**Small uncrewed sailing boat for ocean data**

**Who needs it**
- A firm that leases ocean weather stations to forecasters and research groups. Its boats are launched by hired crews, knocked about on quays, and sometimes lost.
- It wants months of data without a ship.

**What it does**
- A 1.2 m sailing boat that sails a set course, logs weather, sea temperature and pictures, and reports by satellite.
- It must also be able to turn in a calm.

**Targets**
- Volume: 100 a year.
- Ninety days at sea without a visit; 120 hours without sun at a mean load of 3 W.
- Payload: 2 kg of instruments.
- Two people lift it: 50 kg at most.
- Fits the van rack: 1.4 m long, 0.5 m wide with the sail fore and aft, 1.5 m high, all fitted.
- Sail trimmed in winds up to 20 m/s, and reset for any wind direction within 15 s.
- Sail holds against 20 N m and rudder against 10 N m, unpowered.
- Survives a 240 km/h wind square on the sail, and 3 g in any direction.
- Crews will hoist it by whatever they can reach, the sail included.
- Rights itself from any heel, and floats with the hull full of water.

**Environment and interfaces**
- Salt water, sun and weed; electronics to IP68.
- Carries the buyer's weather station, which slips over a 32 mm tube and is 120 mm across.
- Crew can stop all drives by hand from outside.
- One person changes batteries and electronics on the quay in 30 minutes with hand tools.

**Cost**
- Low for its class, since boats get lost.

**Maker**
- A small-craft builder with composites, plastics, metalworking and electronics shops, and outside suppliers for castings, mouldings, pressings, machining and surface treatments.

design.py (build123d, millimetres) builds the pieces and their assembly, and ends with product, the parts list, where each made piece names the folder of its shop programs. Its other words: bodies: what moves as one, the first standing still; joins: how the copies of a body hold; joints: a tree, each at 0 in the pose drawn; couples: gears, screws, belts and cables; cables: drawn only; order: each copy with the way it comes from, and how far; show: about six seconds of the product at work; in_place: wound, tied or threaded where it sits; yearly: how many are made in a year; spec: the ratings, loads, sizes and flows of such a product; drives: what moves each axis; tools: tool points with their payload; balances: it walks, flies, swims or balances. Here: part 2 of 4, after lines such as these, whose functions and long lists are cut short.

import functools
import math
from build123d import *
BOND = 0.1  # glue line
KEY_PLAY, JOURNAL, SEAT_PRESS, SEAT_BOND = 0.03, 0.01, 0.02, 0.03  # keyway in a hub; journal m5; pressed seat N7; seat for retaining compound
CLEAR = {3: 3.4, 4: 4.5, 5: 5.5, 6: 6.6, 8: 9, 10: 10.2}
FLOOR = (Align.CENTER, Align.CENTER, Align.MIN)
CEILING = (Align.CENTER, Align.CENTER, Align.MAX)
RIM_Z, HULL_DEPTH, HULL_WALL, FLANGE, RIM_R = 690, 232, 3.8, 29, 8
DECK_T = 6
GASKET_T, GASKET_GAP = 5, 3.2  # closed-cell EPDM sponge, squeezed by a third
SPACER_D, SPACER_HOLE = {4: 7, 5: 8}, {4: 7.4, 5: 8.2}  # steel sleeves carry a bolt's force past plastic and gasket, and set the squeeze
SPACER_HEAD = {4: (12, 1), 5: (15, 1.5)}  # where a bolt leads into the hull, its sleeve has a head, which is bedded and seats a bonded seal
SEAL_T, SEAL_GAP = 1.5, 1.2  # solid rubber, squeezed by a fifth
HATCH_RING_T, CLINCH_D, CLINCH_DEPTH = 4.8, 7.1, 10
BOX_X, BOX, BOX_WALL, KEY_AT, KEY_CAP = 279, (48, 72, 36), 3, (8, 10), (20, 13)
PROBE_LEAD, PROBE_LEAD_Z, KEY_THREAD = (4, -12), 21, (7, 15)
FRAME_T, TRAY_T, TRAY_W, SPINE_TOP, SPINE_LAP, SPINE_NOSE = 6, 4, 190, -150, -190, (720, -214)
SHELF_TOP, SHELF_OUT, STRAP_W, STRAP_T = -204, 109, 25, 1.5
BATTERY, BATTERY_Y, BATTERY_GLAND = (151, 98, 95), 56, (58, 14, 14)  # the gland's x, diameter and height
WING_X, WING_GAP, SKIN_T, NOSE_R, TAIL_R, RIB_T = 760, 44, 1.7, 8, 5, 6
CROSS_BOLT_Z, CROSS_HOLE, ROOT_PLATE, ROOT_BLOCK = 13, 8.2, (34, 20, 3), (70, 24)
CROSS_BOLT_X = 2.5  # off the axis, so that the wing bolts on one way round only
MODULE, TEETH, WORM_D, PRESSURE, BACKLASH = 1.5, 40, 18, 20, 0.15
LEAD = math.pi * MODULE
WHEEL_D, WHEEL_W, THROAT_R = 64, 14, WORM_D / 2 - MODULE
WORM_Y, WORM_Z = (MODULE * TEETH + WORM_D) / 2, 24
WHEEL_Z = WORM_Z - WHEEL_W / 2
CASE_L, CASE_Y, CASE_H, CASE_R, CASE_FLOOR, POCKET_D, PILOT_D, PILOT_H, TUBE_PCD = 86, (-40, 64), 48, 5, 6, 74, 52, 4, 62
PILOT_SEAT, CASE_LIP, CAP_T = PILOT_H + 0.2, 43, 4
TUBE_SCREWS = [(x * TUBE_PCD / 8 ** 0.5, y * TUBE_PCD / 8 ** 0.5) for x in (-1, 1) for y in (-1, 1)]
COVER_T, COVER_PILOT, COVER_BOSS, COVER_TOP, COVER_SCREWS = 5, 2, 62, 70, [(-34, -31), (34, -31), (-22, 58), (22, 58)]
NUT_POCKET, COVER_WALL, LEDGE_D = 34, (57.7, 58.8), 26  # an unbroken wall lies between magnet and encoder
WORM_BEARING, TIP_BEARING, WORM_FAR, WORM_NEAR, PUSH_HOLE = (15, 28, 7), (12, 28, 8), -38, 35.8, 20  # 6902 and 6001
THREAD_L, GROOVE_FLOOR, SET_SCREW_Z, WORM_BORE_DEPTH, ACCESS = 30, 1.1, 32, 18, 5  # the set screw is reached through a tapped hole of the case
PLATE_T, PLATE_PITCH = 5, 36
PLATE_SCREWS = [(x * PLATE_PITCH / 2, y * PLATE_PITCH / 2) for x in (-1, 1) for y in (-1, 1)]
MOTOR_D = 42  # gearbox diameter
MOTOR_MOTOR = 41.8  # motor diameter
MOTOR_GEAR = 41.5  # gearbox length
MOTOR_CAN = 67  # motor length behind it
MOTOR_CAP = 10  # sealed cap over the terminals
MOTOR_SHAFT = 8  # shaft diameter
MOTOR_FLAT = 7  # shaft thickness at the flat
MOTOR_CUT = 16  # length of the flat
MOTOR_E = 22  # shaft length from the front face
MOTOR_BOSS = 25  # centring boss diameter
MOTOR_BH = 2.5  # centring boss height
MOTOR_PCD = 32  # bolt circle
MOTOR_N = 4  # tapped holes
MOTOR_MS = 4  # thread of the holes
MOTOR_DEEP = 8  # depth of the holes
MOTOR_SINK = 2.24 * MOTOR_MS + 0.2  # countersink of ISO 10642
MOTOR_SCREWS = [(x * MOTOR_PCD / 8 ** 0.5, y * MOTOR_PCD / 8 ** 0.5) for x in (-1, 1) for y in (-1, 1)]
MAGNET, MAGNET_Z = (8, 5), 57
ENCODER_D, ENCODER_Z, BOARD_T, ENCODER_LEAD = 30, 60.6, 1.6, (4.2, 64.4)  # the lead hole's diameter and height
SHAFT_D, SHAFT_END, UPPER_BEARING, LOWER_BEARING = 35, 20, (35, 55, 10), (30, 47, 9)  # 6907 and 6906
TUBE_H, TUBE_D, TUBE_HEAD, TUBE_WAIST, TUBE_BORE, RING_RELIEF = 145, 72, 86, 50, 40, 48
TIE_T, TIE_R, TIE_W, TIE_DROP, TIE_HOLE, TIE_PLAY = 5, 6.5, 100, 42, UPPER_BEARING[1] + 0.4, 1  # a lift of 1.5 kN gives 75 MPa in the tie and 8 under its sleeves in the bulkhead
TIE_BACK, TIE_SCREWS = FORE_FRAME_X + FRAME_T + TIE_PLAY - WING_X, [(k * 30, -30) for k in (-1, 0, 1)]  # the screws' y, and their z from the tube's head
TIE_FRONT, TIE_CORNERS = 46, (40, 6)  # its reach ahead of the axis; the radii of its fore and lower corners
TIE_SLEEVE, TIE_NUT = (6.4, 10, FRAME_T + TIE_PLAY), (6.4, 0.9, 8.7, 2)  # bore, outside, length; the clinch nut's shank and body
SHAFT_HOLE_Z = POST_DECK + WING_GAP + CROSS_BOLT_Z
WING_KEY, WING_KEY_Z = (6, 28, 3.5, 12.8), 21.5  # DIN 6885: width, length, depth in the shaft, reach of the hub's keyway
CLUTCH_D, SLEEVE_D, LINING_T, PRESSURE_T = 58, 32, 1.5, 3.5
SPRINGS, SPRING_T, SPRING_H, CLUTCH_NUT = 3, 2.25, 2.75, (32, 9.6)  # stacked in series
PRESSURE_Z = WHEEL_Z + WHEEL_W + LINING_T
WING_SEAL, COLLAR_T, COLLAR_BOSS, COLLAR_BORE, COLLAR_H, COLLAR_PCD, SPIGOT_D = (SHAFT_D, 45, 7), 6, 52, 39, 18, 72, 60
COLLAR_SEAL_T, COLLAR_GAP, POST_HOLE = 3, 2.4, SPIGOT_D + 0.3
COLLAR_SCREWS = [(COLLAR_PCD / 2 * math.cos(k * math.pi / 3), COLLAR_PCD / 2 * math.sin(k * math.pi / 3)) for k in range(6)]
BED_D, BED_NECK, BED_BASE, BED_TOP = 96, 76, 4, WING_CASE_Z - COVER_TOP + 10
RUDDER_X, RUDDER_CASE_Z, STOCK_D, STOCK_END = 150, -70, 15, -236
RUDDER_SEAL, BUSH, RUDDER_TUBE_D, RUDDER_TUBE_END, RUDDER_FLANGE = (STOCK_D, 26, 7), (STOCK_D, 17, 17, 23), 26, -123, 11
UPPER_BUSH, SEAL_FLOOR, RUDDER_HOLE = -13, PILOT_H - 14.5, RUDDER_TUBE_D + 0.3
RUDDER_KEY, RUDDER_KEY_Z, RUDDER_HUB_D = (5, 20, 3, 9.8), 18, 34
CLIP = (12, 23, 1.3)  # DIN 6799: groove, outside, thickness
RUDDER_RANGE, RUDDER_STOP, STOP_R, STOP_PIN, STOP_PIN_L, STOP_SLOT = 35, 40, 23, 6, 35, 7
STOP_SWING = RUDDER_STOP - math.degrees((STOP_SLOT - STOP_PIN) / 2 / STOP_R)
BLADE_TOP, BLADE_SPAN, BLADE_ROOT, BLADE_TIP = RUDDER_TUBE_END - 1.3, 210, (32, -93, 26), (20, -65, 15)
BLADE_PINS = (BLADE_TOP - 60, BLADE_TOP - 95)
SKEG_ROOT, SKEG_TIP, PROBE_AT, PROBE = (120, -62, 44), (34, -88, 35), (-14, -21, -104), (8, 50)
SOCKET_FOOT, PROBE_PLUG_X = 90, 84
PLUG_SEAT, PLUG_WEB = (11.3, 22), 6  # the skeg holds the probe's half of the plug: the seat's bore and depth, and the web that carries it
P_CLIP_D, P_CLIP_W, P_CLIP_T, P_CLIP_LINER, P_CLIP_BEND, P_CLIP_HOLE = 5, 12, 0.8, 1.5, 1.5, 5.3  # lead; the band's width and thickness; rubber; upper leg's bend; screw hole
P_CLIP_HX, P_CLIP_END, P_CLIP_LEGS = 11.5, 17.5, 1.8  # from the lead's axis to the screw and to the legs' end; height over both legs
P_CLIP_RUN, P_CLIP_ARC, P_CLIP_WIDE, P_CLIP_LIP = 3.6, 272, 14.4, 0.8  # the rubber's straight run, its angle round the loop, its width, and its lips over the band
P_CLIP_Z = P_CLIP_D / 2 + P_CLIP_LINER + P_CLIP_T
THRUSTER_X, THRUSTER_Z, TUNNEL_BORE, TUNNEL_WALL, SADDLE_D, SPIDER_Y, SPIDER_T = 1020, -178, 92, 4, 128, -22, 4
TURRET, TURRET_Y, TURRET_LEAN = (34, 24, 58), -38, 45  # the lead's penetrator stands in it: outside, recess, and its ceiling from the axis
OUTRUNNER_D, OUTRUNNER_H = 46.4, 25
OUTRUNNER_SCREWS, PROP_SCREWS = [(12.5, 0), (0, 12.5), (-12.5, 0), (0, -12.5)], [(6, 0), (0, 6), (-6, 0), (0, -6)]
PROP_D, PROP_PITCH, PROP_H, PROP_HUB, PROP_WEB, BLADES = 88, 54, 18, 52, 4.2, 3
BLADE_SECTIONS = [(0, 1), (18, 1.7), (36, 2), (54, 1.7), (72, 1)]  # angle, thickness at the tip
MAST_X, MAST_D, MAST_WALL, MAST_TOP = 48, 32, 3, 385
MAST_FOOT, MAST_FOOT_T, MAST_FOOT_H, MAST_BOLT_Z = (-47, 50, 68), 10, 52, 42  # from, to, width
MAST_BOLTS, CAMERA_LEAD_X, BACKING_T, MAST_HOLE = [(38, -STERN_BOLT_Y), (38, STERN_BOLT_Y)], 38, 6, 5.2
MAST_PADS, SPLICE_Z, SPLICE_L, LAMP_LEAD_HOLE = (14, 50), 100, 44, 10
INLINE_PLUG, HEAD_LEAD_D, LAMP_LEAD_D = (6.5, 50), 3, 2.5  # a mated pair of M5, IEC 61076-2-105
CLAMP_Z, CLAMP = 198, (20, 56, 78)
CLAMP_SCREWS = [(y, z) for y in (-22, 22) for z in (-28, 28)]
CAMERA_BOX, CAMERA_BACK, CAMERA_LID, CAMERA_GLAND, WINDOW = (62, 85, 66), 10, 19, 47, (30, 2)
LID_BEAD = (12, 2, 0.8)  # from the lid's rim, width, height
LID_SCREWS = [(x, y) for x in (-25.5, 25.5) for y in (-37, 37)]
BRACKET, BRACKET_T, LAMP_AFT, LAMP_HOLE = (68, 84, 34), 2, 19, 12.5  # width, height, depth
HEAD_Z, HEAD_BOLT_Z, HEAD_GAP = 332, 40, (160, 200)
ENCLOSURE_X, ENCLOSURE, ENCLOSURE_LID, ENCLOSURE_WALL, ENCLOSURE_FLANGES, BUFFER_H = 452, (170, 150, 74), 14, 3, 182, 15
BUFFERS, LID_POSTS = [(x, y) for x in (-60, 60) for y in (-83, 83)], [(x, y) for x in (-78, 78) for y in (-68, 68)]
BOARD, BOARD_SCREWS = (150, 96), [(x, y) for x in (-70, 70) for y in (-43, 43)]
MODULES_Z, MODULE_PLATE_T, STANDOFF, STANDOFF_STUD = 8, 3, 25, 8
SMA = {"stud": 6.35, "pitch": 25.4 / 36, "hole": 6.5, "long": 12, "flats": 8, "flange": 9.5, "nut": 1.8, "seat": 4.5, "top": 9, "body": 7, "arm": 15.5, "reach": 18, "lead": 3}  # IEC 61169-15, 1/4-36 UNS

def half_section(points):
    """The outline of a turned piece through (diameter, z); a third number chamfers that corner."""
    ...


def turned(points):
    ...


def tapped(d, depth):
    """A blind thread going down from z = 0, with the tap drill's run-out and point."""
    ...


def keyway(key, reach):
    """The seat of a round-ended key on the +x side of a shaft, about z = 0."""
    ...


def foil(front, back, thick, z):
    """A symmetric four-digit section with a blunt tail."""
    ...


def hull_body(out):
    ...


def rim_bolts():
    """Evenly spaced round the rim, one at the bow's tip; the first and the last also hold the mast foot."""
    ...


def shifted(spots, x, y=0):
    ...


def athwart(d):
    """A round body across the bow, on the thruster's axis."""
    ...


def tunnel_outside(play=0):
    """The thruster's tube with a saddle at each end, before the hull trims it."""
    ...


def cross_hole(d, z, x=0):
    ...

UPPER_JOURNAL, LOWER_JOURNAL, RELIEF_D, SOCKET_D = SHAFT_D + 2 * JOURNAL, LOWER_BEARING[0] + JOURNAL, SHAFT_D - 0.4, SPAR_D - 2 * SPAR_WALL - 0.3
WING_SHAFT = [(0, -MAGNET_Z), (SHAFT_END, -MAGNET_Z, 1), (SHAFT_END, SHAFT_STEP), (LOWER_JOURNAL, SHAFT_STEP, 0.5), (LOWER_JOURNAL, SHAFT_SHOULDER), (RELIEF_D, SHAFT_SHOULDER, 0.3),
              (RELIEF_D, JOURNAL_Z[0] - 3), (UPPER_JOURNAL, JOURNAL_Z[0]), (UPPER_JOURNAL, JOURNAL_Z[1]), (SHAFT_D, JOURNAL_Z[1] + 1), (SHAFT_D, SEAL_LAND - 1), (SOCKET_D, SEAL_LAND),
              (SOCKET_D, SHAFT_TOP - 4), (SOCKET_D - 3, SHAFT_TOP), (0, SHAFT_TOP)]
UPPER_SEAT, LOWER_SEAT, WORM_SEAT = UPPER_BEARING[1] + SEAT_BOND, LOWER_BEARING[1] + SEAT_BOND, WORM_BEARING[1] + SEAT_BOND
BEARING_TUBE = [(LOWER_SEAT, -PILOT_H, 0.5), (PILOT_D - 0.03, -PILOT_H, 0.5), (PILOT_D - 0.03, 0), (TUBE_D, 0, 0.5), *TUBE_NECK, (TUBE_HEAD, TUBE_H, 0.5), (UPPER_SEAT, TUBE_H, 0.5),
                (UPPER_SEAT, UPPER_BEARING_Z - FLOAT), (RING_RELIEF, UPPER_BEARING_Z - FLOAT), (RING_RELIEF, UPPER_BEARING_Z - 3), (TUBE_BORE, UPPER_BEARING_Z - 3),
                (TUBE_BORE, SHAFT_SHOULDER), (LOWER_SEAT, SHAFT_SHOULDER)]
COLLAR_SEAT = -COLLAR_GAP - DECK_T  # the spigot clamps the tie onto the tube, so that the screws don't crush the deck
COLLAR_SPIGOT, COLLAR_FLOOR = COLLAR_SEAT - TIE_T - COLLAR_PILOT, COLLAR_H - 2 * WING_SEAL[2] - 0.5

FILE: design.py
SEAL_COLLAR = [(COLLAR_BORE, COLLAR_SPIGOT + 2), (RING_RELIEF, COLLAR_SPIGOT + 2), (RING_RELIEF, COLLAR_SPIGOT), (UPPER_BEARING[1] - 0.05, COLLAR_SPIGOT, 0.5), (UPPER_BEARING[1] - 0.05, COLLAR_SEAT),
               (SPIGOT_D, COLLAR_SEAT, 0.5), (SPIGOT_D, 0), (TUBE_HEAD, 0), (TUBE_HEAD, COLLAR_T, 1), (COLLAR_BOSS, COLLAR_T), (COLLAR_BOSS, COLLAR_H, 0.5), (WING_SEAL[1], COLLAR_H, 0.5),
               (WING_SEAL[1], COLLAR_FLOOR), (COLLAR_BORE, COLLAR_FLOOR)]
SLEEVE_END = WORM_Z + 0.5 - PRESSURE_Z  # hub and pressure plate each carry half of the wheel, and each has its length of key
CLUTCH_HUB = [(SHAFT_END, PILOT_H, 0.5), (RELIEF_D, PILOT_H), (RELIEF_D, 11.5), (CLUTCH_D, 11.5, 0.5), (CLUTCH_D, WHEEL_Z - LINING_T), (SLEEVE_D - 0.05, WHEEL_Z - LINING_T),
              (SLEEVE_D - 0.05, WORM_Z - 0.5, 0.5), (SHAFT_END, WORM_Z - 0.5, 0.5)]
PRESSURE_PLATE = [(SHAFT_END + 0.05, SLEEVE_END, 0.5), (SLEEVE_D - 0.05, SLEEVE_END, 0.5), (SLEEVE_D - 0.05, 0), (CLUTCH_D, 0, 0.3), (CLUTCH_D, PRESSURE_T), (SHAFT_END + 0.05, PRESSURE_T)]


def make_wing_shaft():  # M20 x 1 for the clutch nut
    with BuildPart() as shaft:
        revolve(turned(WING_SHAFT), Axis.Z)
        with Locations((0, 0, -WING_KEY_Z)):
            add(keyway(WING_KEY, SHAFT_END / 2), mode=Mode.SUBTRACT)
        with Locations((0, 0, -MAGNET_Z)):
            Cylinder(MAGNET[0] / 2 + 0.05, MAGNET[1], align=FLOOR, mode=Mode.SUBTRACT)
        add(cross_hole(CROSS_HOLE, SHAFT_HOLE_Z, CROSS_BOLT_X), mode=Mode.SUBTRACT)
    return shaft.part


def make_bearing_tube():
    with BuildPart() as tube:
        revolve(turned(BEARING_TUBE), Axis.Z)
        with Locations(*[(x, y, TUBE_H) for x, y in COLLAR_SCREWS]):
            add(tapped(5, 14), mode=Mode.SUBTRACT)
        with Locations(*[Location((x, y, 0), (180, 0, 0)) for x, y in TUBE_SCREWS]):
            add(tapped(5, 12), mode=Mode.SUBTRACT)
    return tube.part


def make_post_tie():  # air that warms in the shut hull, or a hoist on the wing, would else bow the deck and draw the post's foot from its bed
    corner = (Align.MIN, Align.MAX)
    with BuildPart() as tie:
        with BuildSketch(Plane.XZ):
            with Locations((TIE_BACK, TIE_T)):
                RectangleRounded(2 * TIE_W, 2 * TIE_DROP, TIE_R + TIE_T, align=corner)
            with Locations((TIE_BACK + TIE_T, 0)):
                RectangleRounded(2 * TIE_W, 2 * TIE_DROP, TIE_R, align=corner, mode=Mode.SUBTRACT)
            with Locations((TIE_BACK, TIE_T)):
                Rectangle(TIE_FRONT - TIE_BACK, TIE_DROP + TIE_T, align=corner, mode=Mode.INTERSECT)
        extrude(amount=TIE_W / 2, both=True)
        fillet(tie.edges().filter_by(Axis.Z).group_by(Axis.X)[-1], TIE_CORNERS[0])
        fillet(tie.edges().filter_by(Axis.X).group_by(Axis.Z)[0], TIE_CORNERS[1])
        Cylinder(TIE_HOLE / 2, 3 * TIE_T, mode=Mode.SUBTRACT)
        with Locations(*COLLAR_SCREWS):
            Cylinder(CLEAR[5] / 2, 3 * TIE_T, mode=Mode.SUBTRACT)
        with BuildSketch(Plane.YZ.offset(TIE_BACK)):
            with Locations(*TIE_SCREWS):
                Circle(TIE_NUT[0] / 2)
        extrude(amount=TIE_T, mode=Mode.SUBTRACT)
    return tie.part


def make_seal_collar():
    with BuildPart() as collar:
        revolve(turned(SEAL_COLLAR), Axis.Z)
        with Locations(*COLLAR_SCREWS):
            Cylinder(CLEAR[5] / 2, 4 * COLLAR_T, mode=Mode.SUBTRACT)
    return collar.part


def make_collar_gasket():
    with BuildPart() as gasket:
        with BuildSketch():
            Circle(TUBE_HEAD / 2)
            Circle(POST_HOLE / 2, mode=Mode.SUBTRACT)
            with Locations(*COLLAR_SCREWS):
                Circle(CLEAR[5] / 2, mode=Mode.SUBTRACT)
        extrude(amount=COLLAR_SEAL_T)
    return gasket.part


def hub_keyway(key):
    return Solid.make_box(key[3], key[0] + KEY_PLAY, 200, Plane((0, -(key[0] + KEY_PLAY) / 2, -100)))


def make_clutch_hub():
    with BuildPart() as hub:
        revolve(turned(CLUTCH_HUB), Axis.Z)
        add(hub_keyway(WING_KEY), mode=Mode.SUBTRACT)
    return hub.part


def make_pressure_plate():
    with BuildPart() as plate:
        revolve(turned(PRESSURE_PLATE), Axis.Z)
        add(hub_keyway(WING_KEY), mode=Mode.SUBTRACT)
    return plate.part


def ring(bore, outside, thick):
    with BuildPart() as flat:
        with BuildSketch():
            Circle(outside / 2)
            Circle(bore / 2, mode=Mode.SUBTRACT)
        extrude(amount=thick)
    return flat.part


def make_friction_disc():
    return ring(SLEEVE_D + 0.4, CLUTCH_D, LINING_T)


def make_drive_bed():  # the socket of the wing post; its glue sets while the post stands in it
    floor, bore = BOND - HULL_DEPTH, COVER_BOSS + 0.3
    with BuildPart() as bed:
        revolve(turned([(0, floor), (BED_D, floor), (BED_D, floor + BED_BASE), (BED_NECK, BED_TOP), (bore, BED_TOP, 2), (bore, floor + BED_BASE), (0, floor + BED_BASE)]), Axis.Z)
        with Locations((SPINE_NOSE[0] + 1 - WING_X, 0, floor)):
            Box(BED_D, FRAME_T + 0.3, BED_D, align=(Align.MAX, Align.CENTER, Align.MIN), mode=Mode.SUBTRACT)  # over the spine's nose
        with Locations((0, 0, floor + BED_BASE)):
            Box(BED_D, 8, BED_D, align=(Align.MIN, Align.CENTER, Align.MIN), mode=Mode.SUBTRACT)  # encoder lead and drain
    return bed.part


# Worm drive

TIP_JOURNAL, WORM_JOURNAL = TIP_BEARING[0] - JOURNAL, WORM_BEARING[0] + JOURNAL  # the tip is ground to g6, and slides into its bearing by hand
WORM = [(0, WORM_FAR), (TIP_JOURNAL, WORM_FAR, 0.4), (TIP_JOURNAL, WORM_FAR + TIP_BEARING[2]), (14, WORM_FAR + TIP_BEARING[2]), (14, -THREAD_L / 2 - 2),
        (WORM_D + 2 * MODULE, -THREAD_L / 2 + 2), (WORM_D + 2 * MODULE, THREAD_L / 2 - 2), (14, THREAD_L / 2 + 2), (14, 25), (19, 28), (19, WORM_NEAR), (WORM_JOURNAL, WORM_NEAR),
        (WORM_JOURNAL, WORM_NEAR + WORM_BEARING[2], 0.4), (MOTOR_SHAFT, WORM_NEAR + WORM_BEARING[2], 0.3), (MOTOR_SHAFT, WORM_NEAR + WORM_BEARING[2] - WORM_BORE_DEPTH),
        (0, WORM_NEAR + WORM_BEARING[2] - WORM_BORE_DEPTH)]
WHEEL_RIM = [(WHEEL_D, WHEEL_Z), (WHEEL_D, WHEEL_Z + WHEEL_W)]
WING_WHEEL = [(SLEEVE_D, WHEEL_Z, 0.4), *WHEEL_RIM, (SLEEVE_D, WHEEL_Z + WHEEL_W, 0.4)]
RUDDER_WHEEL = [(STOCK_D, WHEEL_Z), *WHEEL_RIM, (STOCK_D, WHEEL_Z + WHEEL_W)]
RUDDER_HUB = [(STOCK_D, PILOT_H + 1, 0.5), (RUDDER_HUB_D, PILOT_H + 1, 0.5), (RUDDER_HUB_D, WHEEL_Z), (STOCK_D, WHEEL_Z)]
WORM_ROOT = WORM_D - 2.5 * MODULE


def make_worm():  # single start, right-handed; it locks itself. Its flanks are polished after hardening and run in grease
    start, top = -4.5 * LEAD, WORM_D / 2 + MODULE + 0.2
    mouth = GROOVE_FLOOR / 2 + (top - WORM_ROOT / 2) * math.tan(math.radians(PRESSURE))
    groove = Face(Wire.make_polygon([(WORM_ROOT / 2, 0, start - GROOVE_FLOOR / 2), (top, 0, start - mouth), (top, 0, start + mouth), (WORM_ROOT / 2, 0, start + GROOVE_FLOOR / 2)]))
    one_turn = Solid.sweep(groove, Wire([Edge.make_helix(LEAD, LEAD, WORM_D / 2, center=(0, 0, start))]), is_frenet=True)
    with BuildPart() as worm:
        revolve(turned(WORM), Axis.Z)
        for k in range(9):
            add(one_turn.moved(Location((0, 0, k * LEAD))), mode=Mode.SUBTRACT)
        with Locations(Plane.YZ):
            with Locations((0, SET_SCREW_Z)):
                Cylinder(2, WORM_D, align=FLOOR, mode=Mode.SUBTRACT)  # M4 set screw on the motor shaft's flat
    return worm.part


def wheel_section(s):
    """The teeth at s from the wheel's middle plane, as a hob of the worm's shape leaves them."""
    pitch, hob, slope = MODULE * TEETH / 2, WORM_D / 2 + 1.25 * MODULE, math.tan(math.radians(PRESSURE))
    root, tip = WORM_Y - math.sqrt(hob ** 2 - s ** 2), WHEEL_D / 2 + 0.1

    def flank(radius, side):
        """The angle from the tooth's middle: the least that any place of the hob leaves."""
        places = [(turn, WORM_Y - radius * math.cos(turn)) for turn in (k / 200 for k in range(-100, 101))]
        return side * min((GROOVE_FLOOR - BACKLASH) / 2 + (math.hypot(u, s) - WORM_ROOT / 2) * slope + side * (pitch * turn - radius * math.sin(turn) - LEAD * math.atan2(s, u) / math.tau)
                          for turn, u in places if math.hypot(u, s) <= hob) / pitch

    flanks = [[(r, flank(r, side)) for r in (root + 0.1, (root + tip) / 2, tip)[::-side]] for side in (-1, 1)]
    arcs = [[Vector(r * math.sin(a + math.tau * k / TEETH), r * math.cos(a + math.tau * k / TEETH), WORM_Z + s) for r, a in side] for k in range(TEETH) for side in flanks]
    return Wire([edge for arc, following in zip(arcs, arcs[1:] + arcs[:1]) for edge in (Edge.make_three_point_arc(*arc), Edge.make_line(arc[-1], following[0]))])


@functools.cache
def wheel_teeth():
    return Solid.make_loft([wheel_section(k * (WHEEL_W + 1) / 4) for k in range(-2, 3)])


def worm_wheel(blank):
    """Its throat and teeth wrap the worm, which bears on them along a line."""
    with BuildPart() as wheel:
        with BuildSketch(Plane.XZ):
            Polygon(*half_section(blank), align=None)
            with Locations((WORM_Y, WORM_Z)):
                Circle(THROAT_R, mode=Mode.SUBTRACT)
        revolve(axis=Axis.Z)
        add(wheel_teeth(), mode=Mode.INTERSECT)
    return wheel.part


def make_wing_wheel():
    return worm_wheel(WING_WHEEL)


def make_rudder_wheel():
    with BuildPart() as wheel:
        add(worm_wheel(RUDDER_WHEEL))
        revolve(turned(RUDDER_HUB), Axis.Z)
        add(hub_keyway(RUDDER_KEY), mode=Mode.SUBTRACT)
        with Locations((-STOP_R, 0)):
            Cylinder((STOP_PIN - SEAT_PRESS) / 2, 2 * CASE_H, mode=Mode.SUBTRACT)
    return wheel.part


def case_outline():
    with BuildSketch() as sketch:
        with Locations((0, sum(CASE_Y) / 2)):
            RectangleRounded(CASE_L, CASE_Y[1] - CASE_Y[0], 2)
    return sketch.sketch


def make_gear_case():
    with BuildPart() as case:
        extrude(case_outline(), amount=CASE_H)
        with Locations((0, 0, CASE_FLOOR)):
            Cylinder(POCKET_D / 2, CASE_H, align=FLOOR, mode=Mode.SUBTRACT)
        revolve(turned([(0, 0), (PILOT_D + 1, 0), (PILOT_D, 0.5), (PILOT_D, PILOT_SEAT), (0, PILOT_SEAT)]), Axis.Z, mode=Mode.SUBTRACT)
        Cylinder(CASE_LIP / 2, CASE_H, mode=Mode.SUBTRACT)  # the lip holds the wing's lower bearing
        with Locations(*TUBE_SCREWS):
            Cylinder(CLEAR[5] / 2, 3 * CASE_FLOOR, mode=Mode.SUBTRACT)
        with Locations(*[(x, y, CASE_H) for x, y in COVER_SCREWS]):
            add(tapped(4, 9.5), mode=Mode.SUBTRACT)
        with Locations(Plane.YZ.offset(CASE_L / 2)):
            with Locations((WORM_Y, WORM_Z)):
                Cylinder(WORM_SEAT / 2, CASE_L / 2 - WORM_FAR, align=CEILING, mode=Mode.SUBTRACT)
                Cone(WORM_SEAT / 2, WORM_SEAT / 2 + 0.5, 0.5, align=CEILING, mode=Mode.SUBTRACT)
                Cylinder(PUSH_HOLE / 2, CASE_L, align=CEILING, mode=Mode.SUBTRACT)
                with Locations(*PLATE_SCREWS):
                    add(tapped(4, 8.5), mode=Mode.SUBTRACT)
        with Locations(Location((SET_SCREW_Z, WORM_Y, WORM_Z), (-90, 0, 0))):
            Cylinder(ACCESS / 2, CASE_Y[1], align=FLOOR, mode=Mode.SUBTRACT)  # tapped M5; through it the motor is freed while the worm stays in
    return case.part


def make_motor_plate():
    with BuildPart() as plate:
        with BuildSketch():
            RectangleRounded(CASE_H - 2, CASE_H - 2, CASE_R)
            Circle(PUSH_HOLE / 2, mode=Mode.SUBTRACT)
            with Locations(*PLATE_SCREWS):
                Circle(CLEAR[4] / 2, mode=Mode.SUBTRACT)
        extrude(amount=PLATE_T)
        with Locations((0, 0, PLATE_T)):
            Cylinder(MOTOR_BOSS / 2 + 0.05, 2.8, align=CEILING, mode=Mode.SUBTRACT)
        with Locations(*[Location(spot, (180, 0, 0)) for spot in MOTOR_SCREWS]):
            CounterSinkHole(CLEAR[MOTOR_MS] / 2, MOTOR_SINK / 2, counter_sink_angle=90)
    return plate.part


ENCODER_POCKET = ENCODER_D + 0.4


def stop_slot():
    return SlotArc(Edge.make_circle(STOP_R, start_angle=180 - STOP_SWING, end_angle=180 + STOP_SWING), STOP_SLOT, mode=Mode.PRIVATE)


def make_drive_cover():  # it shuts the grease in and houses the encoder; the ends of its slot are the rudder's hard stops, and its boss is the wing post's foot
    inside, outside = CASE_H - COVER_PILOT, CASE_H + COVER_T
    with BuildPart() as cover:
        with BuildSketch(Plane.XY.offset(CASE_H)):
            add(case_outline())
            with Locations(*COVER_SCREWS):
                Circle(CLEAR[4] / 2, mode=Mode.SUBTRACT)
        extrude(amount=COVER_T)
        revolve(turned([(0, inside), (POCKET_D - 0.1, inside), (POCKET_D - 0.1, outside), (COVER_BOSS, outside), (COVER_BOSS, COVER_TOP, 1), (0, COVER_TOP)]), Axis.Z)
        with Locations((0, 0, COVER_WALL[0])):
            Cylinder(NUT_POCKET / 2, COVER_TOP, align=CEILING, mode=Mode.SUBTRACT)
        with Locations((0, 0, COVER_TOP)):
            CounterBoreHole(LEDGE_D / 2, ENCODER_POCKET / 2, COVER_TOP - ENCODER_Z, COVER_TOP - COVER_WALL[1])
        with BuildSketch(Plane.XY.offset(inside)):
            add(stop_slot())
        extrude(amount=outside - inside, mode=Mode.SUBTRACT)
        with Locations(Location((0, 0, ENCODER_LEAD[1]), (0, 90, 0))):
            Cylinder(ENCODER_LEAD[0] / 2, COVER_BOSS, align=FLOOR, mode=Mode.SUBTRACT)
    return cover.part


def make_encoder_potting():
    with BuildPart() as potting:
        with Locations((0, 0, ENCODER_Z + BOARD_T)):
            Cylinder(ENCODER_POCKET / 2, COVER_TOP - 0.5 - ENCODER_Z - BOARD_T, align=FLOOR)
            with Locations((ENCODER_D / 4, 0)):
                Box(ENCODER_D, 12, ENCODER_LEAD[0] + 0.2, align=(Align.MIN, Align.CENTER, Align.MIN), mode=Mode.SUBTRACT)  # the lead and its three cores
    return potting.part


def bare_board(thick, hole):
    with BuildPart() as board:
        with BuildSketch():
            RectangleRounded(*BOARD, 3)
            with Locations(*BOARD_SCREWS):
                Circle(hole / 2, mode=Mode.SUBTRACT)
        extrude(amount=thick)
    return board.part


def make_encoder_board():
    with BuildPart() as board:
        Cylinder(ENCODER_D / 2, BOARD_T, align=FLOOR)
    return board.part


def make_controller_board():
    return bare_board(BOARD_T, 3.2)


def make_module_plate():
    return bare_board(MODULE_PLATE_T, CLEAR[3])


# Rudder

CLIP_Z = WHEEL_Z + WHEEL_W + 0.1
CLIP_TOP = CLIP_Z + CLIP[2] + 0.05
RUDDER_STOCK = [(0, STOCK_END), (STOCK_D, STOCK_END, 1), (STOCK_D, CLIP_Z), (CLIP[0], CLIP_Z), (CLIP[0], CLIP_TOP), (STOCK_D, CLIP_TOP), (STOCK_D, MAGNET_Z, 0.5),
                (MAGNET[0] + 0.1, MAGNET_Z), (MAGNET[0] + 0.1, MAGNET_Z - MAGNET[1]), (0, MAGNET_Z - MAGNET[1])]
RUDDER_TUBE = [(BUSH[1], RUDDER_TUBE_END, 0.4), (RUDDER_TUBE_D, RUDDER_TUBE_END, 1), (RUDDER_TUBE_D, -RUDDER_FLANGE - 6), (RUDDER_TUBE_D + 12, -RUDDER_FLANGE), (TUBE_D, -RUDDER_FLANGE, 0.5),
               (TUBE_D, 0, 0.5), (PILOT_D - 0.03, 0), (PILOT_D - 0.03, PILOT_H, 0.5), (RUDDER_SEAL[1], PILOT_H, 0.5), (RUDDER_SEAL[1], SEAL_FLOOR), (BUSH[3] + 1, SEAL_FLOOR),
               (BUSH[3] + 1, UPPER_BUSH), (BUSH[1], UPPER_BUSH, 0.4)]


def make_rudder_stock():
    with BuildPart() as stock:
        revolve(turned(RUDDER_STOCK), Axis.Z)
        with Locations((0, 0, RUDDER_KEY_Z)):
            add(keyway(RUDDER_KEY, STOCK_D / 2), mode=Mode.SUBTRACT)
        add([cross_hole(4, z) for z in BLADE_PINS], mode=Mode.SUBTRACT)
    return stock.part


def make_rudder_tube():  # laminate, which makes no cell with the stock in sea water
    with BuildPart() as tube:
        revolve(turned(RUDDER_TUBE), Axis.Z)
        with Locations(*TUBE_SCREWS):
            Cylinder(2.5, 3 * RUDDER_FLANGE, mode=Mode.SUBTRACT)  # tapped M5
    return tube.part


def make_thrust_washer():
    return ring(STOCK_D + 0.4, RUDDER_HUB_D, 1)


def around_rudder(out):
    return hull_body(out).moved(Location((-RUDDER_X, 0, -RUDDER_CASE_Z)))


def make_rudder_socket():
    top = -RUDDER_FLANGE
    with BuildPart() as socket:
        revolve(turned([(RUDDER_TUBE_D + 0.4, -100), (SOCKET_FOOT, -100), (54, top), (RUDDER_TUBE_D + 13, top), (RUDDER_TUBE_D + 0.4, top - 6.5)]), Axis.Z)
        add(around_rudder(-BOND), mode=Mode.INTERSECT)
    return socket.part


def make_skeg():
    with BuildPart() as skeg:
        loft([foil(*SKEG_TIP, RUDDER_TUBE_END + 1), foil(*SKEG_ROOT, 10)])
        with Locations(Location(PROBE_AT, (0, -90, 0))):
            Cylinder(PROBE[0], 24 + PLUG_SEAT[1], align=FLOOR)
            Box(PLUG_WEB, -PROBE_AT[1], 24 + PLUG_SEAT[1], align=(Align.CENTER, Align.MIN, Align.MIN))
            Cylinder(PROBE[0] / 2 + 0.15, 2 * PROBE[1] + 40, mode=Mode.SUBTRACT)  # socket of the sea temperature probe
            with Locations((0, 0, 24)):
                Cylinder(PLUG_SEAT[0] / 2, PLUG_SEAT[1], align=FLOOR, mode=Mode.SUBTRACT)  # seat of its plug
        add(around_rudder(HULL_WALL + BOND), mode=Mode.SUBTRACT)
        Cylinder(RUDDER_TUBE_D / 2 + 0.2, 400, mode=Mode.SUBTRACT)
    return skeg.part


def make_rudder_blade():
    with BuildPart() as blade:
        loft([foil(*BLADE_TIP, BLADE_TOP - BLADE_SPAN), foil(*BLADE_ROOT, BLADE_TOP)])
        with Locations((0, 0, STOCK_END - 1)):
            Cylinder(STOCK_D / 2 + 0.15, BLADE_SPAN, align=FLOOR, mode=Mode.SUBTRACT)
            Cylinder(2, BLADE_SPAN, align=CEILING, mode=Mode.SUBTRACT)  # lets powder and glue out
        add([cross_hole(CLEAR[4], z) for z in BLADE_PINS], mode=Mode.SUBTRACT)
    return blade.part


# Thruster

THRUSTER_AXIS = Location((THRUSTER_X, 0, THRUSTER_Z), (-90, 0, 0))
TURRET_AXIS = Location((THRUSTER_X, TURRET_Y, THRUSTER_Z), (0, -TURRET_LEAN, 0))


def make_thruster_tunnel():  # its saddles are bonded to the hull's inside
    with BuildPart() as tunnel:
        add(tunnel_outside())
        add(hull_body(-BOND), mode=Mode.INTERSECT)
        with Locations(TURRET_AXIS):
            Cylinder(TURRET[0] / 2, TURRET[2] + TUNNEL_WALL, align=FLOOR)
            Cylinder(TURRET[1] / 2, TURRET[2], align=FLOOR, mode=Mode.SUBTRACT)
            Cylinder(CLEAR[10] / 2, SADDLE_D, align=FLOOR, mode=Mode.SUBTRACT)
        add(athwart(TUNNEL_BORE), mode=Mode.SUBTRACT)
        with BuildSketch(Plane(THRUSTER_AXIS).offset(SPIDER_Y)):
            Circle(20)
            with PolarLocations(TUNNEL_BORE / 4 + 1, 4, 45):
                Rectangle(TUNNEL_BORE / 2 + 2, 6)
            Circle(5, mode=Mode.SUBTRACT)
            with Locations(*OUTRUNNER_SCREWS):
                Circle(CLEAR[3] / 2, mode=Mode.SUBTRACT)
        extrude(amount=SPIDER_T)  # motor spider
    return tunnel.part


def make_propeller():  # its hub is a cup over the motor's bell
    low, root = PROP_WEB - 1 - PROP_H, PROP_HUB / 2 - 1.5
    with BuildPart() as blade:
        for angle, thick in BLADE_SECTIONS:
            with BuildSketch(Plane.XZ.rotated((0, 0, angle))):
                with Locations((root, low + 3 + PROP_PITCH * angle / 360)):
                    Polygon((0, -0.9 * thick), (PROP_D / 2 - root, -thick / 2), (PROP_D / 2 - root, thick / 2), (0, 0.9 * thick), align=None)
        loft()
    with BuildPart() as propeller:
        revolve(turned([(5, 0), (OUTRUNNER_D + 0.8, 0), (OUTRUNNER_D + 0.8, low - 1), (PROP_HUB, low - 1), (PROP_HUB, PROP_WEB, 2), (5, PROP_WEB)]), Axis.Z)
        with PolarLocations(0, BLADES):
            add(blade.part)
        with Locations(*PROP_SCREWS):
            Cylinder(CLEAR[3] / 2, 3 * PROP_WEB, mode=Mode.SUBTRACT)
    return propeller.part


# Sensor mast

def make_mast():
    with BuildPart() as mast:
        with BuildSketch(Plane.XY.offset(MAST_FOOT_T)):
            Circle(MAST_D / 2)
            Circle(MAST_D / 2 - MAST_WALL, mode=Mode.SUBTRACT)
        extrude(amount=MAST_TOP - MAST_FOOT_T)
        add([cross_hole(MAST_HOLE, z) for z in (MAST_BOLT_Z, HEAD_Z + HEAD_BOLT_Z)], mode=Mode.SUBTRACT)
        with Locations(Location((0, 0, CLAMP_Z), (0, -90, 0))):
            Cylinder(LAMP_LEAD_HOLE / 2, MAST_D, align=FLOOR, mode=Mode.SUBTRACT)  # the lamps' leads are drawn through with their sockets on
    return mast.part

def make_mast_foot():
    with BuildPart() as foot:
        revolve(turned([(0, 0), (58, 0), (58, MAST_FOOT_T), (48, 24), (48, MAST_FOOT_H, 4), (0, MAST_FOOT_H)]), Axis.Z)
        with BuildSketch():
            with Locations((sum(MAST_FOOT[:2]) / 2, 0)):
                RectangleRounded(MAST_FOOT[1] - MAST_FOOT[0], MAST_FOOT[2], 9)
        extrude(amount=MAST_FOOT_T)
        with Locations(Location((0, 0, MAST_BOLT_Z), (90, 0, 0))):
            Cylinder(MAST_PADS[0] / 2, MAST_PADS[1])  # pads for the mast bolt
        with Locations((0, 0, MAST_FOOT_T)):
            Cylinder(MAST_D / 2 + 0.15, MAST_FOOT_H, align=FLOOR, mode=Mode.SUBTRACT)
        add(cross_hole(CLEAR[5], MAST_BOLT_Z), mode=Mode.SUBTRACT)
        with Locations(Location((-10, 0, MAST_FOOT_T + 0.5), (0, -90, 0))):
            Cylinder(1.5, 22, align=FLOOR, mode=Mode.SUBTRACT)  # drains the mast
        with Locations(*MAST_BOLTS):
            Cylinder(SPACER_HOLE[5] / 2, 3 * MAST_FOOT_T, mode=Mode.SUBTRACT)
        with Locations(*shifted([rim_bolts()[0], rim_bolts()[-1]], -MAST_X)):
            Cylinder(CLEAR[5] / 2, 3 * MAST_FOOT_T, mode=Mode.SUBTRACT)
        with Locations((0, 0), (CAMERA_LEAD_X, 0)):
            Cylinder(CLEAR[10] / 2, 3 * MAST_FOOT_T, mode=Mode.SUBTRACT)
    return foot.part


def make_backing_plate():  # under the deck at the mast
    with BuildPart() as plate:
        with BuildSketch():
            with Locations((22, 0)):
                RectangleRounded(64, 150, 12)
            with Locations(*MAST_BOLTS):
                Circle(CLEAR[5] / 2, mode=Mode.SUBTRACT)
            with Locations((0, 0), (CAMERA_LEAD_X, 0)):
                Circle(CLEAR[10] / 2, mode=Mode.SUBTRACT)
        extrude(amount=BACKING_T)
    return plate.part


def make_mast_clamp():
    with BuildPart() as clamp:
        with Locations((0, 0, 0.6)):
            Box(CLAMP[1], CLAMP[2], CLAMP[0] - 0.6, align=FLOOR)
        fillet(clamp.edges().filter_by(Axis.Z), 4)
        Cylinder(MAST_D / 2, CLAMP[2], rotation=(90, 0, 0), mode=Mode.SUBTRACT)
        Cylinder(LAMP_LEAD_HOLE / 2, 3 * CLAMP[0], mode=Mode.SUBTRACT)
        with Locations(*CLAMP_SCREWS):
            Cylinder(CLEAR[4] / 2, 3 * CLAMP[0], mode=Mode.SUBTRACT)
    return clamp.part


def camera_room():
    with BuildSketch() as sketch:
        RectangleRounded(CAMERA_BOX[0] - 2 * BOX_WALL, CAMERA_BOX[1] - 2 * BOX_WALL, 2)
        with Locations(*LID_SCREWS):
            RectangleRounded(10, 10, 3, mode=Mode.SUBTRACT)
    return sketch.sketch


def camera_rim(hole):
    with BuildSketch() as sketch:
        RectangleRounded(CAMERA_BOX[0], CAMERA_BOX[1], 5)
        add(camera_room(), mode=Mode.SUBTRACT)
        with Locations(*LID_SCREWS):
            Circle(hole / 2, mode=Mode.SUBTRACT)
    return sketch.sketch


def make_camera_box():
    with BuildPart() as box:
        with BuildSketch():
            RectangleRounded(CAMERA_BOX[0], CAMERA_BOX[1], 5)
        extrude(amount=CAMERA_BOX[2])
        extrude(camera_room().moved(Location((0, 0, CAMERA_BACK))), amount=CAMERA_BOX[2], mode=Mode.SUBTRACT)
        with Locations(*CLAMP_SCREWS):
            Cylinder(2.5, CAMERA_BACK - 1.5, align=FLOOR, mode=Mode.SUBTRACT)  # inserts
        with Locations(*[(x, y, CAMERA_BOX[2]) for x, y in LID_SCREWS]):
            Cylinder(2, 9, align=CEILING, mode=Mode.SUBTRACT)  # inserts
        with Locations(Location((0, -CAMERA_BOX[1] / 2, CAMERA_GLAND), (90, 0, 0))):
            Cylinder(CLEAR[10] / 2, 10, mode=Mode.SUBTRACT)
    return box.part


def make_camera_gasket():
    with BuildPart() as gasket:
        extrude(camera_rim(6), amount=SEAL_T)
    return gasket.part


def make_camera_lid():
    with BuildPart() as lid:
        with BuildSketch():
            RectangleRounded(CAMERA_BOX[0], CAMERA_BOX[1], 5)
        extrude(amount=CAMERA_LID)
        chamfer(lid.edges().group_by(Axis.Z)[-1], 1)
        with BuildSketch(Plane.XY.offset(LID_BEAD[0])):
            RectangleRounded(CAMERA_BOX[0] + 2 * LID_BEAD[2], CAMERA_BOX[1] + 2 * LID_BEAD[2], 5 + LID_BEAD[2])
        extrude(amount=LID_BEAD[1])  # drip bead
        extrude(camera_room(), amount=CAMERA_LID - 4.5, mode=Mode.SUBTRACT)
        with Locations(*LID_SCREWS):
            Cylinder(2.8, SEAL_GAP, align=CEILING)  # stops that set the gasket's squeeze
        with Locations((0, 12, CAMERA_LID)):
            CounterBoreHole(WINDOW[0] / 2 - 4, WINDOW[0] / 2 + 0.2, WINDOW[1])
        with Locations(*[(x, y, CAMERA_LID) for x, y in LID_SCREWS]):
            CounterBoreHole(CLEAR[3] / 2, 3.1, 7)
    return lid.part


def make_camera_window():
    with BuildPart() as window:
        Cylinder(WINDOW[0] / 2, WINDOW[1], align=FLOOR)
    return window.part


def make_lamp_bracket():
    width, height, depth = BRACKET
    with BuildPart() as bracket:
        with BuildSketch(Plane.XZ):
            RectangleRounded(width, 2 * depth, 2 * BRACKET_T, align=(Align.CENTER, Align.MIN))
            with Locations((0, BRACKET_T)):
                RectangleRounded(width - 2 * BRACKET_T, 2 * depth, BRACKET_T, align=(Align.CENTER, Align.MIN), mode=Mode.SUBTRACT)
            Rectangle(2 * width, depth, align=(Align.CENTER, Align.MIN), mode=Mode.INTERSECT)
        extrude(amount=height / 2, both=True)
        fillet(bracket.edges().filter_by(Axis.X).group_by(Axis.Z)[-1], 4)
        with Locations(*CLAMP_SCREWS):
            Cylinder(CLEAR[4] / 2, 3 * BRACKET_T, mode=Mode.SUBTRACT)
        Cylinder(LAMP_LEAD_HOLE / 2, 3 * BRACKET_T, mode=Mode.SUBTRACT)
        with Locations(Location((0, 0, LAMP_AFT), (0, 90, 0))):
            Cylinder(LAMP_HOLE / 2, 2 * width, mode=Mode.SUBTRACT)
    return bracket.part


# Bought fasteners; a screw's origin is the face that bears, and its shank points down

def socket_screw(head, d, length, key):
    with BuildPart() as screw:
        revolve(turned([(0, -length), (d, -length, 0.12 * d), *head]), Axis.Z)
        with BuildSketch(Plane.XY.offset(head[-1][1])):
            RegularPolygon(key / 2, 6, major_radius=False)
        extrude(amount=-0.4 * d, mode=Mode.SUBTRACT)
    return screw.part


def cap_screw(d, length):
    across, key = {3: (5.5, 2.5), 4: (7, 3), 5: (8.5, 4), 6: (10, 5), 8: (13, 6)}[d]
    return socket_screw([(d, 0), (across, 0), (across, d, 0.08 * d), (0, d)], d, length, key)


def button_screw(d, length):
    across, key = {4: (7.6, 2.5), 5: (9.5, 3), 8: (14, 5)}[d]
    return socket_screw([(d, 0), (across, 0), (across, 0.08 * d), (0.9 * across, 0.22 * d), (0.72 * d, 0.55 * d), (0, 0.55 * d)], d, length, key)


def countersunk_screw(d, length):
    return socket_screw([(d, -0.62 * d), (2.24 * d, 0), (0, 0)], d, length, 2.5)


def set_screw(d, length):
    return socket_screw([(d, 0), (0, 0)], d, length, d / 2)


def nut(d, flats, high, collar=0):
    with BuildPart() as body:
        with BuildSketch():
            RegularPolygon(flats / 2, 6, major_radius=False)
        extrude(amount=high)
        if collar:
            revolve(turned([(0, high), (0.94 * flats, high), (0.8 * flats, collar), (0, collar)]), Axis.Z)
        Cylinder(d / 2, 3 * high + collar, mode=Mode.SUBTRACT)
    return body.part


def lock_nut(d):
    return nut(d, *{4: (7, 3.2, 5), 5: (8, 4.7, 6.2), 6: (10, 5.2, 7), 8: (13, 6.8, 9.2)}[d])


def washer(d):
    return ring(*{4: (4.3, 9, 0.8), 5: (5.3, 10, 1)}[d])


def large_washer(d):
    return ring(d + 0.3, 3 * d, 1)


def bonded_seal(d):
    return ring(*{4: (4.5, 7, 1), 5: (5.7, 9, 1), 8: (8.7, 14, 1)}[d])


def spacer(d, length):
    return ring(d + 0.3, SPACER_D[d], length)


def lathed(points):
    with BuildPart() as body:
        revolve(turned(points), Axis.Z)
    return body.part


def headed_spacer(d, length):
    head, thick = SPACER_HEAD[d]
    return lathed([(d + 0.3, -length), (SPACER_D[d], -length), (SPACER_D[d], 0), (head, 0), (head, thick), (d + 0.3, thick)])


def make_clinch_nut():
    shank, deep, body, high = TIE_NUT
    return lathed([(5, -deep), (shank, -deep), (shank, 0), (body, 0), (body, high), (5, high)])


def insert(d, length):
    return lathed([(d, 0), (d + 1, 0), (d + 1, -length), (d, -length)])


def dowel(d, length):
    return lathed([(0, 0), (d, 0, 0.1 * d), (d, length, 0.1 * d), (0, length)])


def make_board_standoff():
    with BuildPart() as post:
        with BuildSketch():
            RegularPolygon(2.75, 6, major_radius=False)
        extrude(amount=STANDOFF)
        Cylinder(1.5, STANDOFF_STUD, align=CEILING)
        with Locations((0, 0, STANDOFF)):
            Cylinder(1.5, 6, align=CEILING, mode=Mode.SUBTRACT)
    return post.part


HATCH_STACK = HATCH_RING_T + 2 * DECK_T + GASKET_GAP


def make_hatch_standoff():  # its head, which the press sinks into the ring, is drawn lying on it
    return lathed([(0, -1), (CLINCH_D + 2, -1), (CLINCH_D + 2, 0), (CLINCH_D, 0), (CLINCH_D, HATCH_STACK, 0.3), (4, HATCH_STACK), (4, HATCH_STACK - CLINCH_DEPTH), (0, HATCH_STACK - CLINCH_DEPTH)])


def parallel_key(key):
    with BuildPart() as body:
        with BuildSketch(Plane.YZ):
            SlotOverall(key[1], key[0], rotation=90)
        extrude(amount=key[0])
    return body.part


def make_stock_clip():
    with BuildPart() as clip:
        with BuildSketch():
            Circle(CLIP[1] / 2)
            Circle(CLIP[0] / 2, mode=Mode.SUBTRACT)
            Rectangle(CLIP[1], 10.2, align=(Align.MIN, Align.CENTER), mode=Mode.SUBTRACT)
        extrude(amount=CLIP[2])
    return clip.part


def make_clutch_nut():  # GUK 20, with a nylon ring
    outside, high = CLUTCH_NUT
    with BuildPart() as body:
        revolve(turned([(SHAFT_END, 0), (26, 0), (outside, 1.5), (outside, 6.5), (27, 6.5), (27, high, 1), (SHAFT_END, high)]), Axis.Z)
        with PolarLocations(outside / 2, 4):
            Box(4, 4, 2 * high, mode=Mode.SUBTRACT)
    return body.part


def make_disc_spring():  # 3.15 high when free
    return lathed([(20.4, SPRING_H), (40, SPRING_T), (40, 0), (20.4, SPRING_H - SPRING_T)])


# Bought bearings and seals; balls, cages and springs are left out

def bearing_rings(size, inner):
    bore, outside, width = size
    return (lathed([(bore, 0, 0.3), (inner, 0), (inner, width), (bore, width, 0.3)]),
            lathed([(inner + 0.5, 0), (outside, 0, 0.3), (outside, width, 0.3), (inner + 0.5, width)]))


def shaft_seal(size):
    d, outside, w = size
    case = [(d + a * (outside - d), b * w) for a, b in [(0.93, 0), (1, 0.1), (1, 0.9), (0.93, 1), (0.76, 1), (0.72, 0.95), (0.72, 0.28)]]
    lip = [(d + 2 * a * w, b * w) for a, b in [(0.3, 0.28), (0.36, 0.56), (0.36, 0.88), (0.23, 0.95), (0, 0.72), (0.205, 0.28), (0.22, 0)]]
    return lathed(case + lip)


def make_rudder_bush():
    return lathed([(BUSH[0] + 0.08, 1), (BUSH[3], 1), (BUSH[3], 0), (BUSH[1], 0), (BUSH[1], 1 - BUSH[2], 0.5), (BUSH[0] + 0.08, 1 - BUSH[2])])


def through_fitting(length, top, bore=0):
    """A sealed M10 fitting: a flange with an O-ring groove on z = 0, a hexagon, and top, the outline of what stands on it."""
    with BuildPart() as fitting:
        revolve(turned([(bore, -length), (10, -length, 0.5), (10, 0), (10.8, 0), (10.8, 1.15), (14.8, 1.15), (14.8, 0), (18, 0), (18, 2.5), (12, 2.5), *top, (bore, top[-1][1])]), Axis.Z)
        with BuildSketch(Plane.XY.offset(2.5)):
            RegularPolygon(7.5, 6, major_radius=False)
            if bore:
                Circle(bore / 2, mode=Mode.SUBTRACT)
        extrude(amount=4)
    return fitting.part


def o_ring(bore, cord):
    with BuildPart() as seal:
        Torus((bore + cord) / 2, cord / 2)
    return seal.part


def make_key_cap():
    d, high = KEY_CAP
    deep = KEY_THREAD[1] - KEY_THREAD[0]
    with BuildPart() as cap:
        revolve(turned([(12, 0), (d, 0, 0.5), (d, high, 2), (0, high), (0, deep), (12, deep)]), Axis.Z)
        with PolarLocations(d / 2 + 1, 8):
            Cylinder(2, 3 * high, mode=Mode.SUBTRACT)  # grip
    return cap.part


NOSE_L = 8


def lid_socket(size):
    """A sealed panel socket; its seat lies on z = 0."""
    with BuildPart() as socket:
        revolve(turned([(0, -size["long"]), (size["stud"], -size["long"], 0.5), (size["stud"], 0), (size["nose"], 0), (size["nose"], size["seat"] + NOSE_L, 0.5), (0, size["seat"] + NOSE_L)]), Axis.Z)
        with BuildSketch():
            RegularPolygon(size["flats"] / 2, 6, major_radius=False)
        extrude(amount=size["seat"])
    return socket.part


def angled_plug(size):
    """As it sits on its socket, with its lead along x; the coupling nut is one with it"""
    low, top = size["seat"] + 1, size["arm"] + size["body"] / 2
    with BuildPart() as plug:
        revolve(turned([(size["nose"], low), (size["body"], low, 0.5), (size["body"], top, 2), (0, top), (0, size["seat"] + NOSE_L), (size["nose"], size["seat"] + NOSE_L)]), Axis.Z)
        with Locations(Location((size["nose"] / 2 - 2, 0, size["arm"]), (0, 90, 0))):
            Cone(size["body"] / 2 - 2, size["lead"] / 2 + 0.5, size["reach"] - size["nose"] / 2 + 2, align=FLOOR)
    return plug.part


def make_antenna_socket():
    """An SMA bulkhead jack; the lid's top lies on z = 0, and the flange with its O-ring under the lid, one with it"""
    with BuildPart() as socket:
        revolve(turned([(0, -SMA["long"]), (4.4, -SMA["long"]), (4.4, -ENCLOSURE_WALL), (SMA["stud"], -ENCLOSURE_WALL), (SMA["stud"], SMA["top"], 0.4), (0, SMA["top"])]), Axis.Z)
        with BuildSketch(Plane.XY.offset(-ENCLOSURE_WALL)):
            RegularPolygon(SMA["flange"] / 2, 6, major_radius=False)
        extrude(amount=-2.5)
    return socket.part


def make_antenna_plug():
    """A right-angle SMA plug as it sits on its jack, with its lead along x; the coupling nut is one with it"""
    neck = SMA["arm"] - SMA["body"] / 2
    with BuildPart() as plug:
        with BuildSketch(Plane.XY.offset(SMA["seat"])):
            RegularPolygon(SMA["flats"] / 2, 6, major_radius=False)
        extrude(amount=neck - SMA["seat"])
        with Locations((0, 0, SMA["arm"])):
            Box(*[SMA["body"]] * 3)
            Cylinder(SMA["lead"] / 2 + 0.7, SMA["reach"], rotation=(0, 90, 0), align=FLOOR)
        Cylinder(SMA["stud"] / 2, SMA["top"], align=FLOOR, mode=Mode.SUBTRACT)
    return plug.part


def make_grommet():  # slit along its side, so that it goes round the leads; the slit is left out
    return lathed([(6, 1.5), (14, 1.5, 0.6), (14, 0), (LAMP_LEAD_HOLE, 0), (LAMP_LEAD_HOLE, -9, 0.4), (6, -9)])


def inline_plug(lead):
    """A mated pair of moulded plug and socket on a lead of that diameter, drawn as one"""
    d, end = INLINE_PLUG[0], INLINE_PLUG[1] / 2
    half = [(lead, end), (lead + 1.5, end), (d - 1, 0.7 * end), (d - 1, 0.2 * end), (d, 0.2 * end)]
    return lathed(half + [(across, -z) for across, z in half[::-1]])


def inline_body(leaving):
    """A moulded body on a lead of 5, with room for those that leave it."""
    end = SPLICE_L / 2
    return lathed([(5, -end), (8, -end), (11, 8 - end), (11, -6), (12, -6), (12, 6), (11, 6), (11, end - 8), (leaving + 2, end), (leaving, end), (leaving, 0), (5, -1)])


def make_p_clip_band():
    loop, bend, upper = P_CLIP_Z - P_CLIP_T / 2, P_CLIP_BEND + P_CLIP_T / 2, P_CLIP_LEGS - P_CLIP_T / 2  # to the middle of the band
    fall = math.degrees(math.asin((P_CLIP_Z - upper - bend) / (loop + bend)))
    bend_x = (loop + bend) * math.cos(math.radians(fall))
    with BuildPart() as band:
        with BuildLine(Plane.XZ) as path:
            Line((P_CLIP_END, P_CLIP_T / 2), (0, P_CLIP_T / 2))
            CenterArc((0, P_CLIP_Z), loop, -90, -270 - fall)
            CenterArc((bend_x, upper + bend), bend, 180 - fall, 90 + fall)
            Line((bend_x, upper), (P_CLIP_END, upper))
        with BuildSketch(Plane(origin=(P_CLIP_END, 0, P_CLIP_T / 2), x_dir=(0, 1, 0), z_dir=(-1, 0, 0))):
            Rectangle(P_CLIP_W, P_CLIP_T)
        sweep(path=path.line)
        with Locations((P_CLIP_HX, 0)):
            Cylinder(P_CLIP_HOLE / 2, 10, mode=Mode.SUBTRACT)
        fillet(band.edges().filter_by(Axis.Z).group_by(Axis.X)[-1], 0.4 * P_CLIP_W)
    return band.part


def make_p_clip_liner():
    with BuildPart() as liner:
        with BuildSketch(Plane.YZ) as channel:  # it grips the band's edges
            with Locations((0, (P_CLIP_T + P_CLIP_LINER - P_CLIP_LIP) / 2)):
                Rectangle(P_CLIP_WIDE, P_CLIP_T + P_CLIP_LINER + P_CLIP_LIP)
            with Locations((0, P_CLIP_T / 2)):
                Rectangle(P_CLIP_W + 0.1, P_CLIP_T + 0.1, mode=Mode.SUBTRACT)
            with Locations((0, -0.5)):
                Rectangle(P_CLIP_W - 4, 1.2, mode=Mode.SUBTRACT)
        extrude(amount=P_CLIP_RUN)
        revolve(channel.sketch, axis=Axis((0, 0, P_CLIP_Z), (0, 1, 0)), revolution_arc=P_CLIP_ARC)
        split(bisect_by=Plane.XY)
    return liner.part


def make_buffer():
    return lathed([(0, -10), (4, -10), (4, 0), (15, 0), (15, BUFFER_H), (4, BUFFER_H), (4, BUFFER_H - 6), (0, BUFFER_H - 6)])


# Bought motors

def make_motor_gearbox():
    with BuildPart() as box:
        with Locations((0, 0, -MOTOR_GEAR / 2)):
            Cylinder(MOTOR_D / 2, MOTOR_GEAR)
        chamfer(box.edges(), 0.4)
        with BuildSketch(Plane.XY.offset(-MOTOR_DEEP - 1), Plane.XY.offset(2 - MOTOR_GEAR)):
            Circle(MOTOR_D / 2)
            Circle(MOTOR_D / 2 - 0.4, mode=Mode.SUBTRACT)
        extrude(amount=0.5, mode=Mode.SUBTRACT)  # joints of front cover, ring gear and motor flange
        with Locations((0, 0, MOTOR_BH / 2)):
            Cylinder(MOTOR_BOSS / 2, MOTOR_BH)
        with PolarLocations(MOTOR_PCD / 2, MOTOR_N, 45):
            Cylinder(MOTOR_MS / 2, 2 * MOTOR_DEEP, mode=Mode.SUBTRACT)
        Cylinder(MOTOR_SHAFT / 2 + 0.1, 2 * MOTOR_DEEP, mode=Mode.SUBTRACT)
    return box.part


def make_motor_motor():
    end = -MOTOR_GEAR - MOTOR_CAN
    with BuildPart() as motor:
        with Locations((0, 0, end + MOTOR_CAN / 2)):
            Cylinder(MOTOR_MOTOR / 2, MOTOR_CAN)
        with Locations((0, 0, end + MOTOR_CAN * 0.45)):
            Cylinder(MOTOR_MOTOR / 2 + 0.08, MOTOR_CAN * 0.6)  # flux ring rolled round the can
        revolve(turned([(0, end), (MOTOR_D, end), (MOTOR_D, end - MOTOR_CAP + 3, 1.5), (12, end - MOTOR_CAP + 3), (9, end - MOTOR_CAP), (0, end - MOTOR_CAP)]), Axis.Z)  # cap and the lead's gland
    return motor.part


def make_motor_shaft():
    with BuildPart() as shaft:
        with Locations((0, 0, (MOTOR_E - MOTOR_DEEP) / 2)):
            Cylinder(MOTOR_SHAFT / 2, MOTOR_E + MOTOR_DEEP)
        chamfer(shaft.edges().group_by(Axis.Z)[-1], 0.4)
        with Locations((MOTOR_FLAT, 0, MOTOR_E - MOTOR_CUT / 2)):
            Box(MOTOR_SHAFT, MOTOR_SHAFT, MOTOR_CUT, mode=Mode.SUBTRACT)  # the flat
    return shaft.part


def make_thruster_stator():
    with BuildPart() as stator:
        revolve(turned([(8.2, 0), (40, 0), (40, OUTRUNNER_H - 3), (8.2, OUTRUNNER_H - 3)]), Axis.Z)
        with Locations(*OUTRUNNER_SCREWS):
            Cylinder(1.5, 4.5, align=FLOOR, mode=Mode.SUBTRACT)
    return stator.part


def make_thruster_bell():
    top = OUTRUNNER_H
    with BuildPart() as bell:
        revolve(turned([(0, 0.5), (8.1, 0.5), (8.1, top - 2.8), (40.5, top - 2.8), (40.5, 4.5), (OUTRUNNER_D, 4.5), (OUTRUNNER_D, top - 1, 0.6), (18, top - 1), (18, top), (4, top), (4, top + 5),
                        (0, top + 5)]), Axis.Z)
        with Locations(*[(x, y, top) for x, y in PROP_SCREWS]):
            Cylinder(1.5, 2.3, align=CEILING, mode=Mode.SUBTRACT)
    return bell.part


# Bought instruments and supply

def make_weather_head():
    low, high = HEAD_GAP
    shield = [p for z in (74, 87, 100) for p in ((84, z + 3), (98, z + 3), (100, z), (104, z), (104, z + 6), (96, z + 11), (84, z + 11))]
    with BuildPart() as head:
        revolve(turned([(MAST_D + 0.2, 0), (37, 0), (38, 26), (47, 30), (55, 72), (60, 77), *shield, (84, 113), (102, 113), (100, 119), (74, 129), (80, 134), (114, 146), (116, 154), (110, low),
                        (0, low), (0, MAST_TOP - HEAD_Z), (MAST_D + 0.2, MAST_TOP - HEAD_Z)]), Axis.Z)
        revolve(turned([(0, high), (116, high), (120, high + 3), (118, high + 10), (104, high + 17), (60, high + 20), (0, high + 21)]), Axis.Z)
        with Locations((0, 0, low)):
            with PolarLocations(52, 6):
                Cylinder(3.5, high - low, align=FLOOR)
        with Locations(*[across(0, MAST_D / 2 + 2, HEAD_BOLT_Z, side) for side in (1, -1)]):
            Cylinder(MAST_PADS[0] / 2, (MAST_PADS[1] - MAST_D) / 2 - 2, align=FLOOR)
        add(cross_hole(CLEAR[5], HEAD_BOLT_Z), mode=Mode.SUBTRACT)  # a bolt through the mast holds it on and facing ahead
    return head.part


def make_wind_transducer():
    return lathed([(0, 0), (17, 0), (17, -22), (11, -30), (0, -30)])


def make_lamp():
    with BuildPart() as lamp:
        with BuildSketch(Plane.XZ):
            with BuildLine():
                Polyline((0, 12), (0, -10), (6, -10), (6, 0), (14, 0), (14, 3))
                RadiusArc((14, 3), (0, 12), -15.4)
            make_face()
        revolve(axis=Axis.Z)
    return lamp.part


def make_camera():
    with BuildPart() as camera:
        Box(38, 38, 40, align=FLOOR)
        Cylinder(8, 68, align=FLOOR)
    return camera.part


def slab(length, width, thick, corner=3):
    with BuildPart() as body:
        with BuildSketch():
            RectangleRounded(length, width, corner)
        extrude(amount=thick)
    return body.part


def make_battery():  # its terminals are potted inside the case, and no live metal lies open to the bilge
    x, d, high = BATTERY_GLAND
    with BuildPart() as battery:
        add(slab(*BATTERY))
        with Locations((x, 0, BATTERY[2])):
            Cone(d / 2, d / 2 - 2, high, align=FLOOR)  # moulded gland of its lead
    return battery.part


def make_battery_strap():
    with BuildPart() as strap:
        with BuildSketch(Plane.YZ):
            with Locations((0, (BATTERY[2] - FRAME_T) / 2)):
                RectangleRounded(BATTERY[1] + 2 * STRAP_T, BATTERY[2] + FRAME_T + 2 * STRAP_T, STRAP_T)
                Rectangle(BATTERY[1], BATTERY[2] + FRAME_T, mode=Mode.SUBTRACT)
        extrude(amount=STRAP_W / 2, both=True)
        with Locations((0, 0, BATTERY[2] + STRAP_T)):
            Box(STRAP_W + 6, 36, 8, align=FLOOR)  # cam buckle
    return strap.part


def enclosure_room():
    with BuildSketch() as sketch:
        RectangleRounded(ENCLOSURE[0] - 2 * ENCLOSURE_WALL, ENCLOSURE[1] - 2 * ENCLOSURE_WALL, 4)
        with Locations(*LID_POSTS):
            Circle(6, mode=Mode.SUBTRACT)
    return sketch.faces().sort_by(SortBy.AREA)[-1]


def make_enclosure():
    with BuildPart() as base:
        add(slab(*ENCLOSURE, 7))
        add(slab(ENCLOSURE[0] - 20, ENCLOSURE_FLANGES, ENCLOSURE_WALL, 7))
        extrude(enclosure_room().moved(Location((0, 0, ENCLOSURE_WALL))), amount=ENCLOSURE[2], mode=Mode.SUBTRACT)
        with Locations(*BOARD_SCREWS):
            Cylinder(3.5, MODULES_Z, align=FLOOR)
        with Locations(*[(x, y, MODULES_Z) for x, y in BOARD_SCREWS]):
            Cylinder(1.5, 6, align=CEILING, mode=Mode.SUBTRACT)
        with Locations(*[(x, y, ENCLOSURE[2]) for x, y in LID_POSTS]):
            Cylinder(2, 10, align=CEILING, mode=Mode.SUBTRACT)
        with Locations(*BUFFERS):
            Cylinder(CLEAR[4] / 2, 3 * ENCLOSURE_WALL, mode=Mode.SUBTRACT)
    return base.part
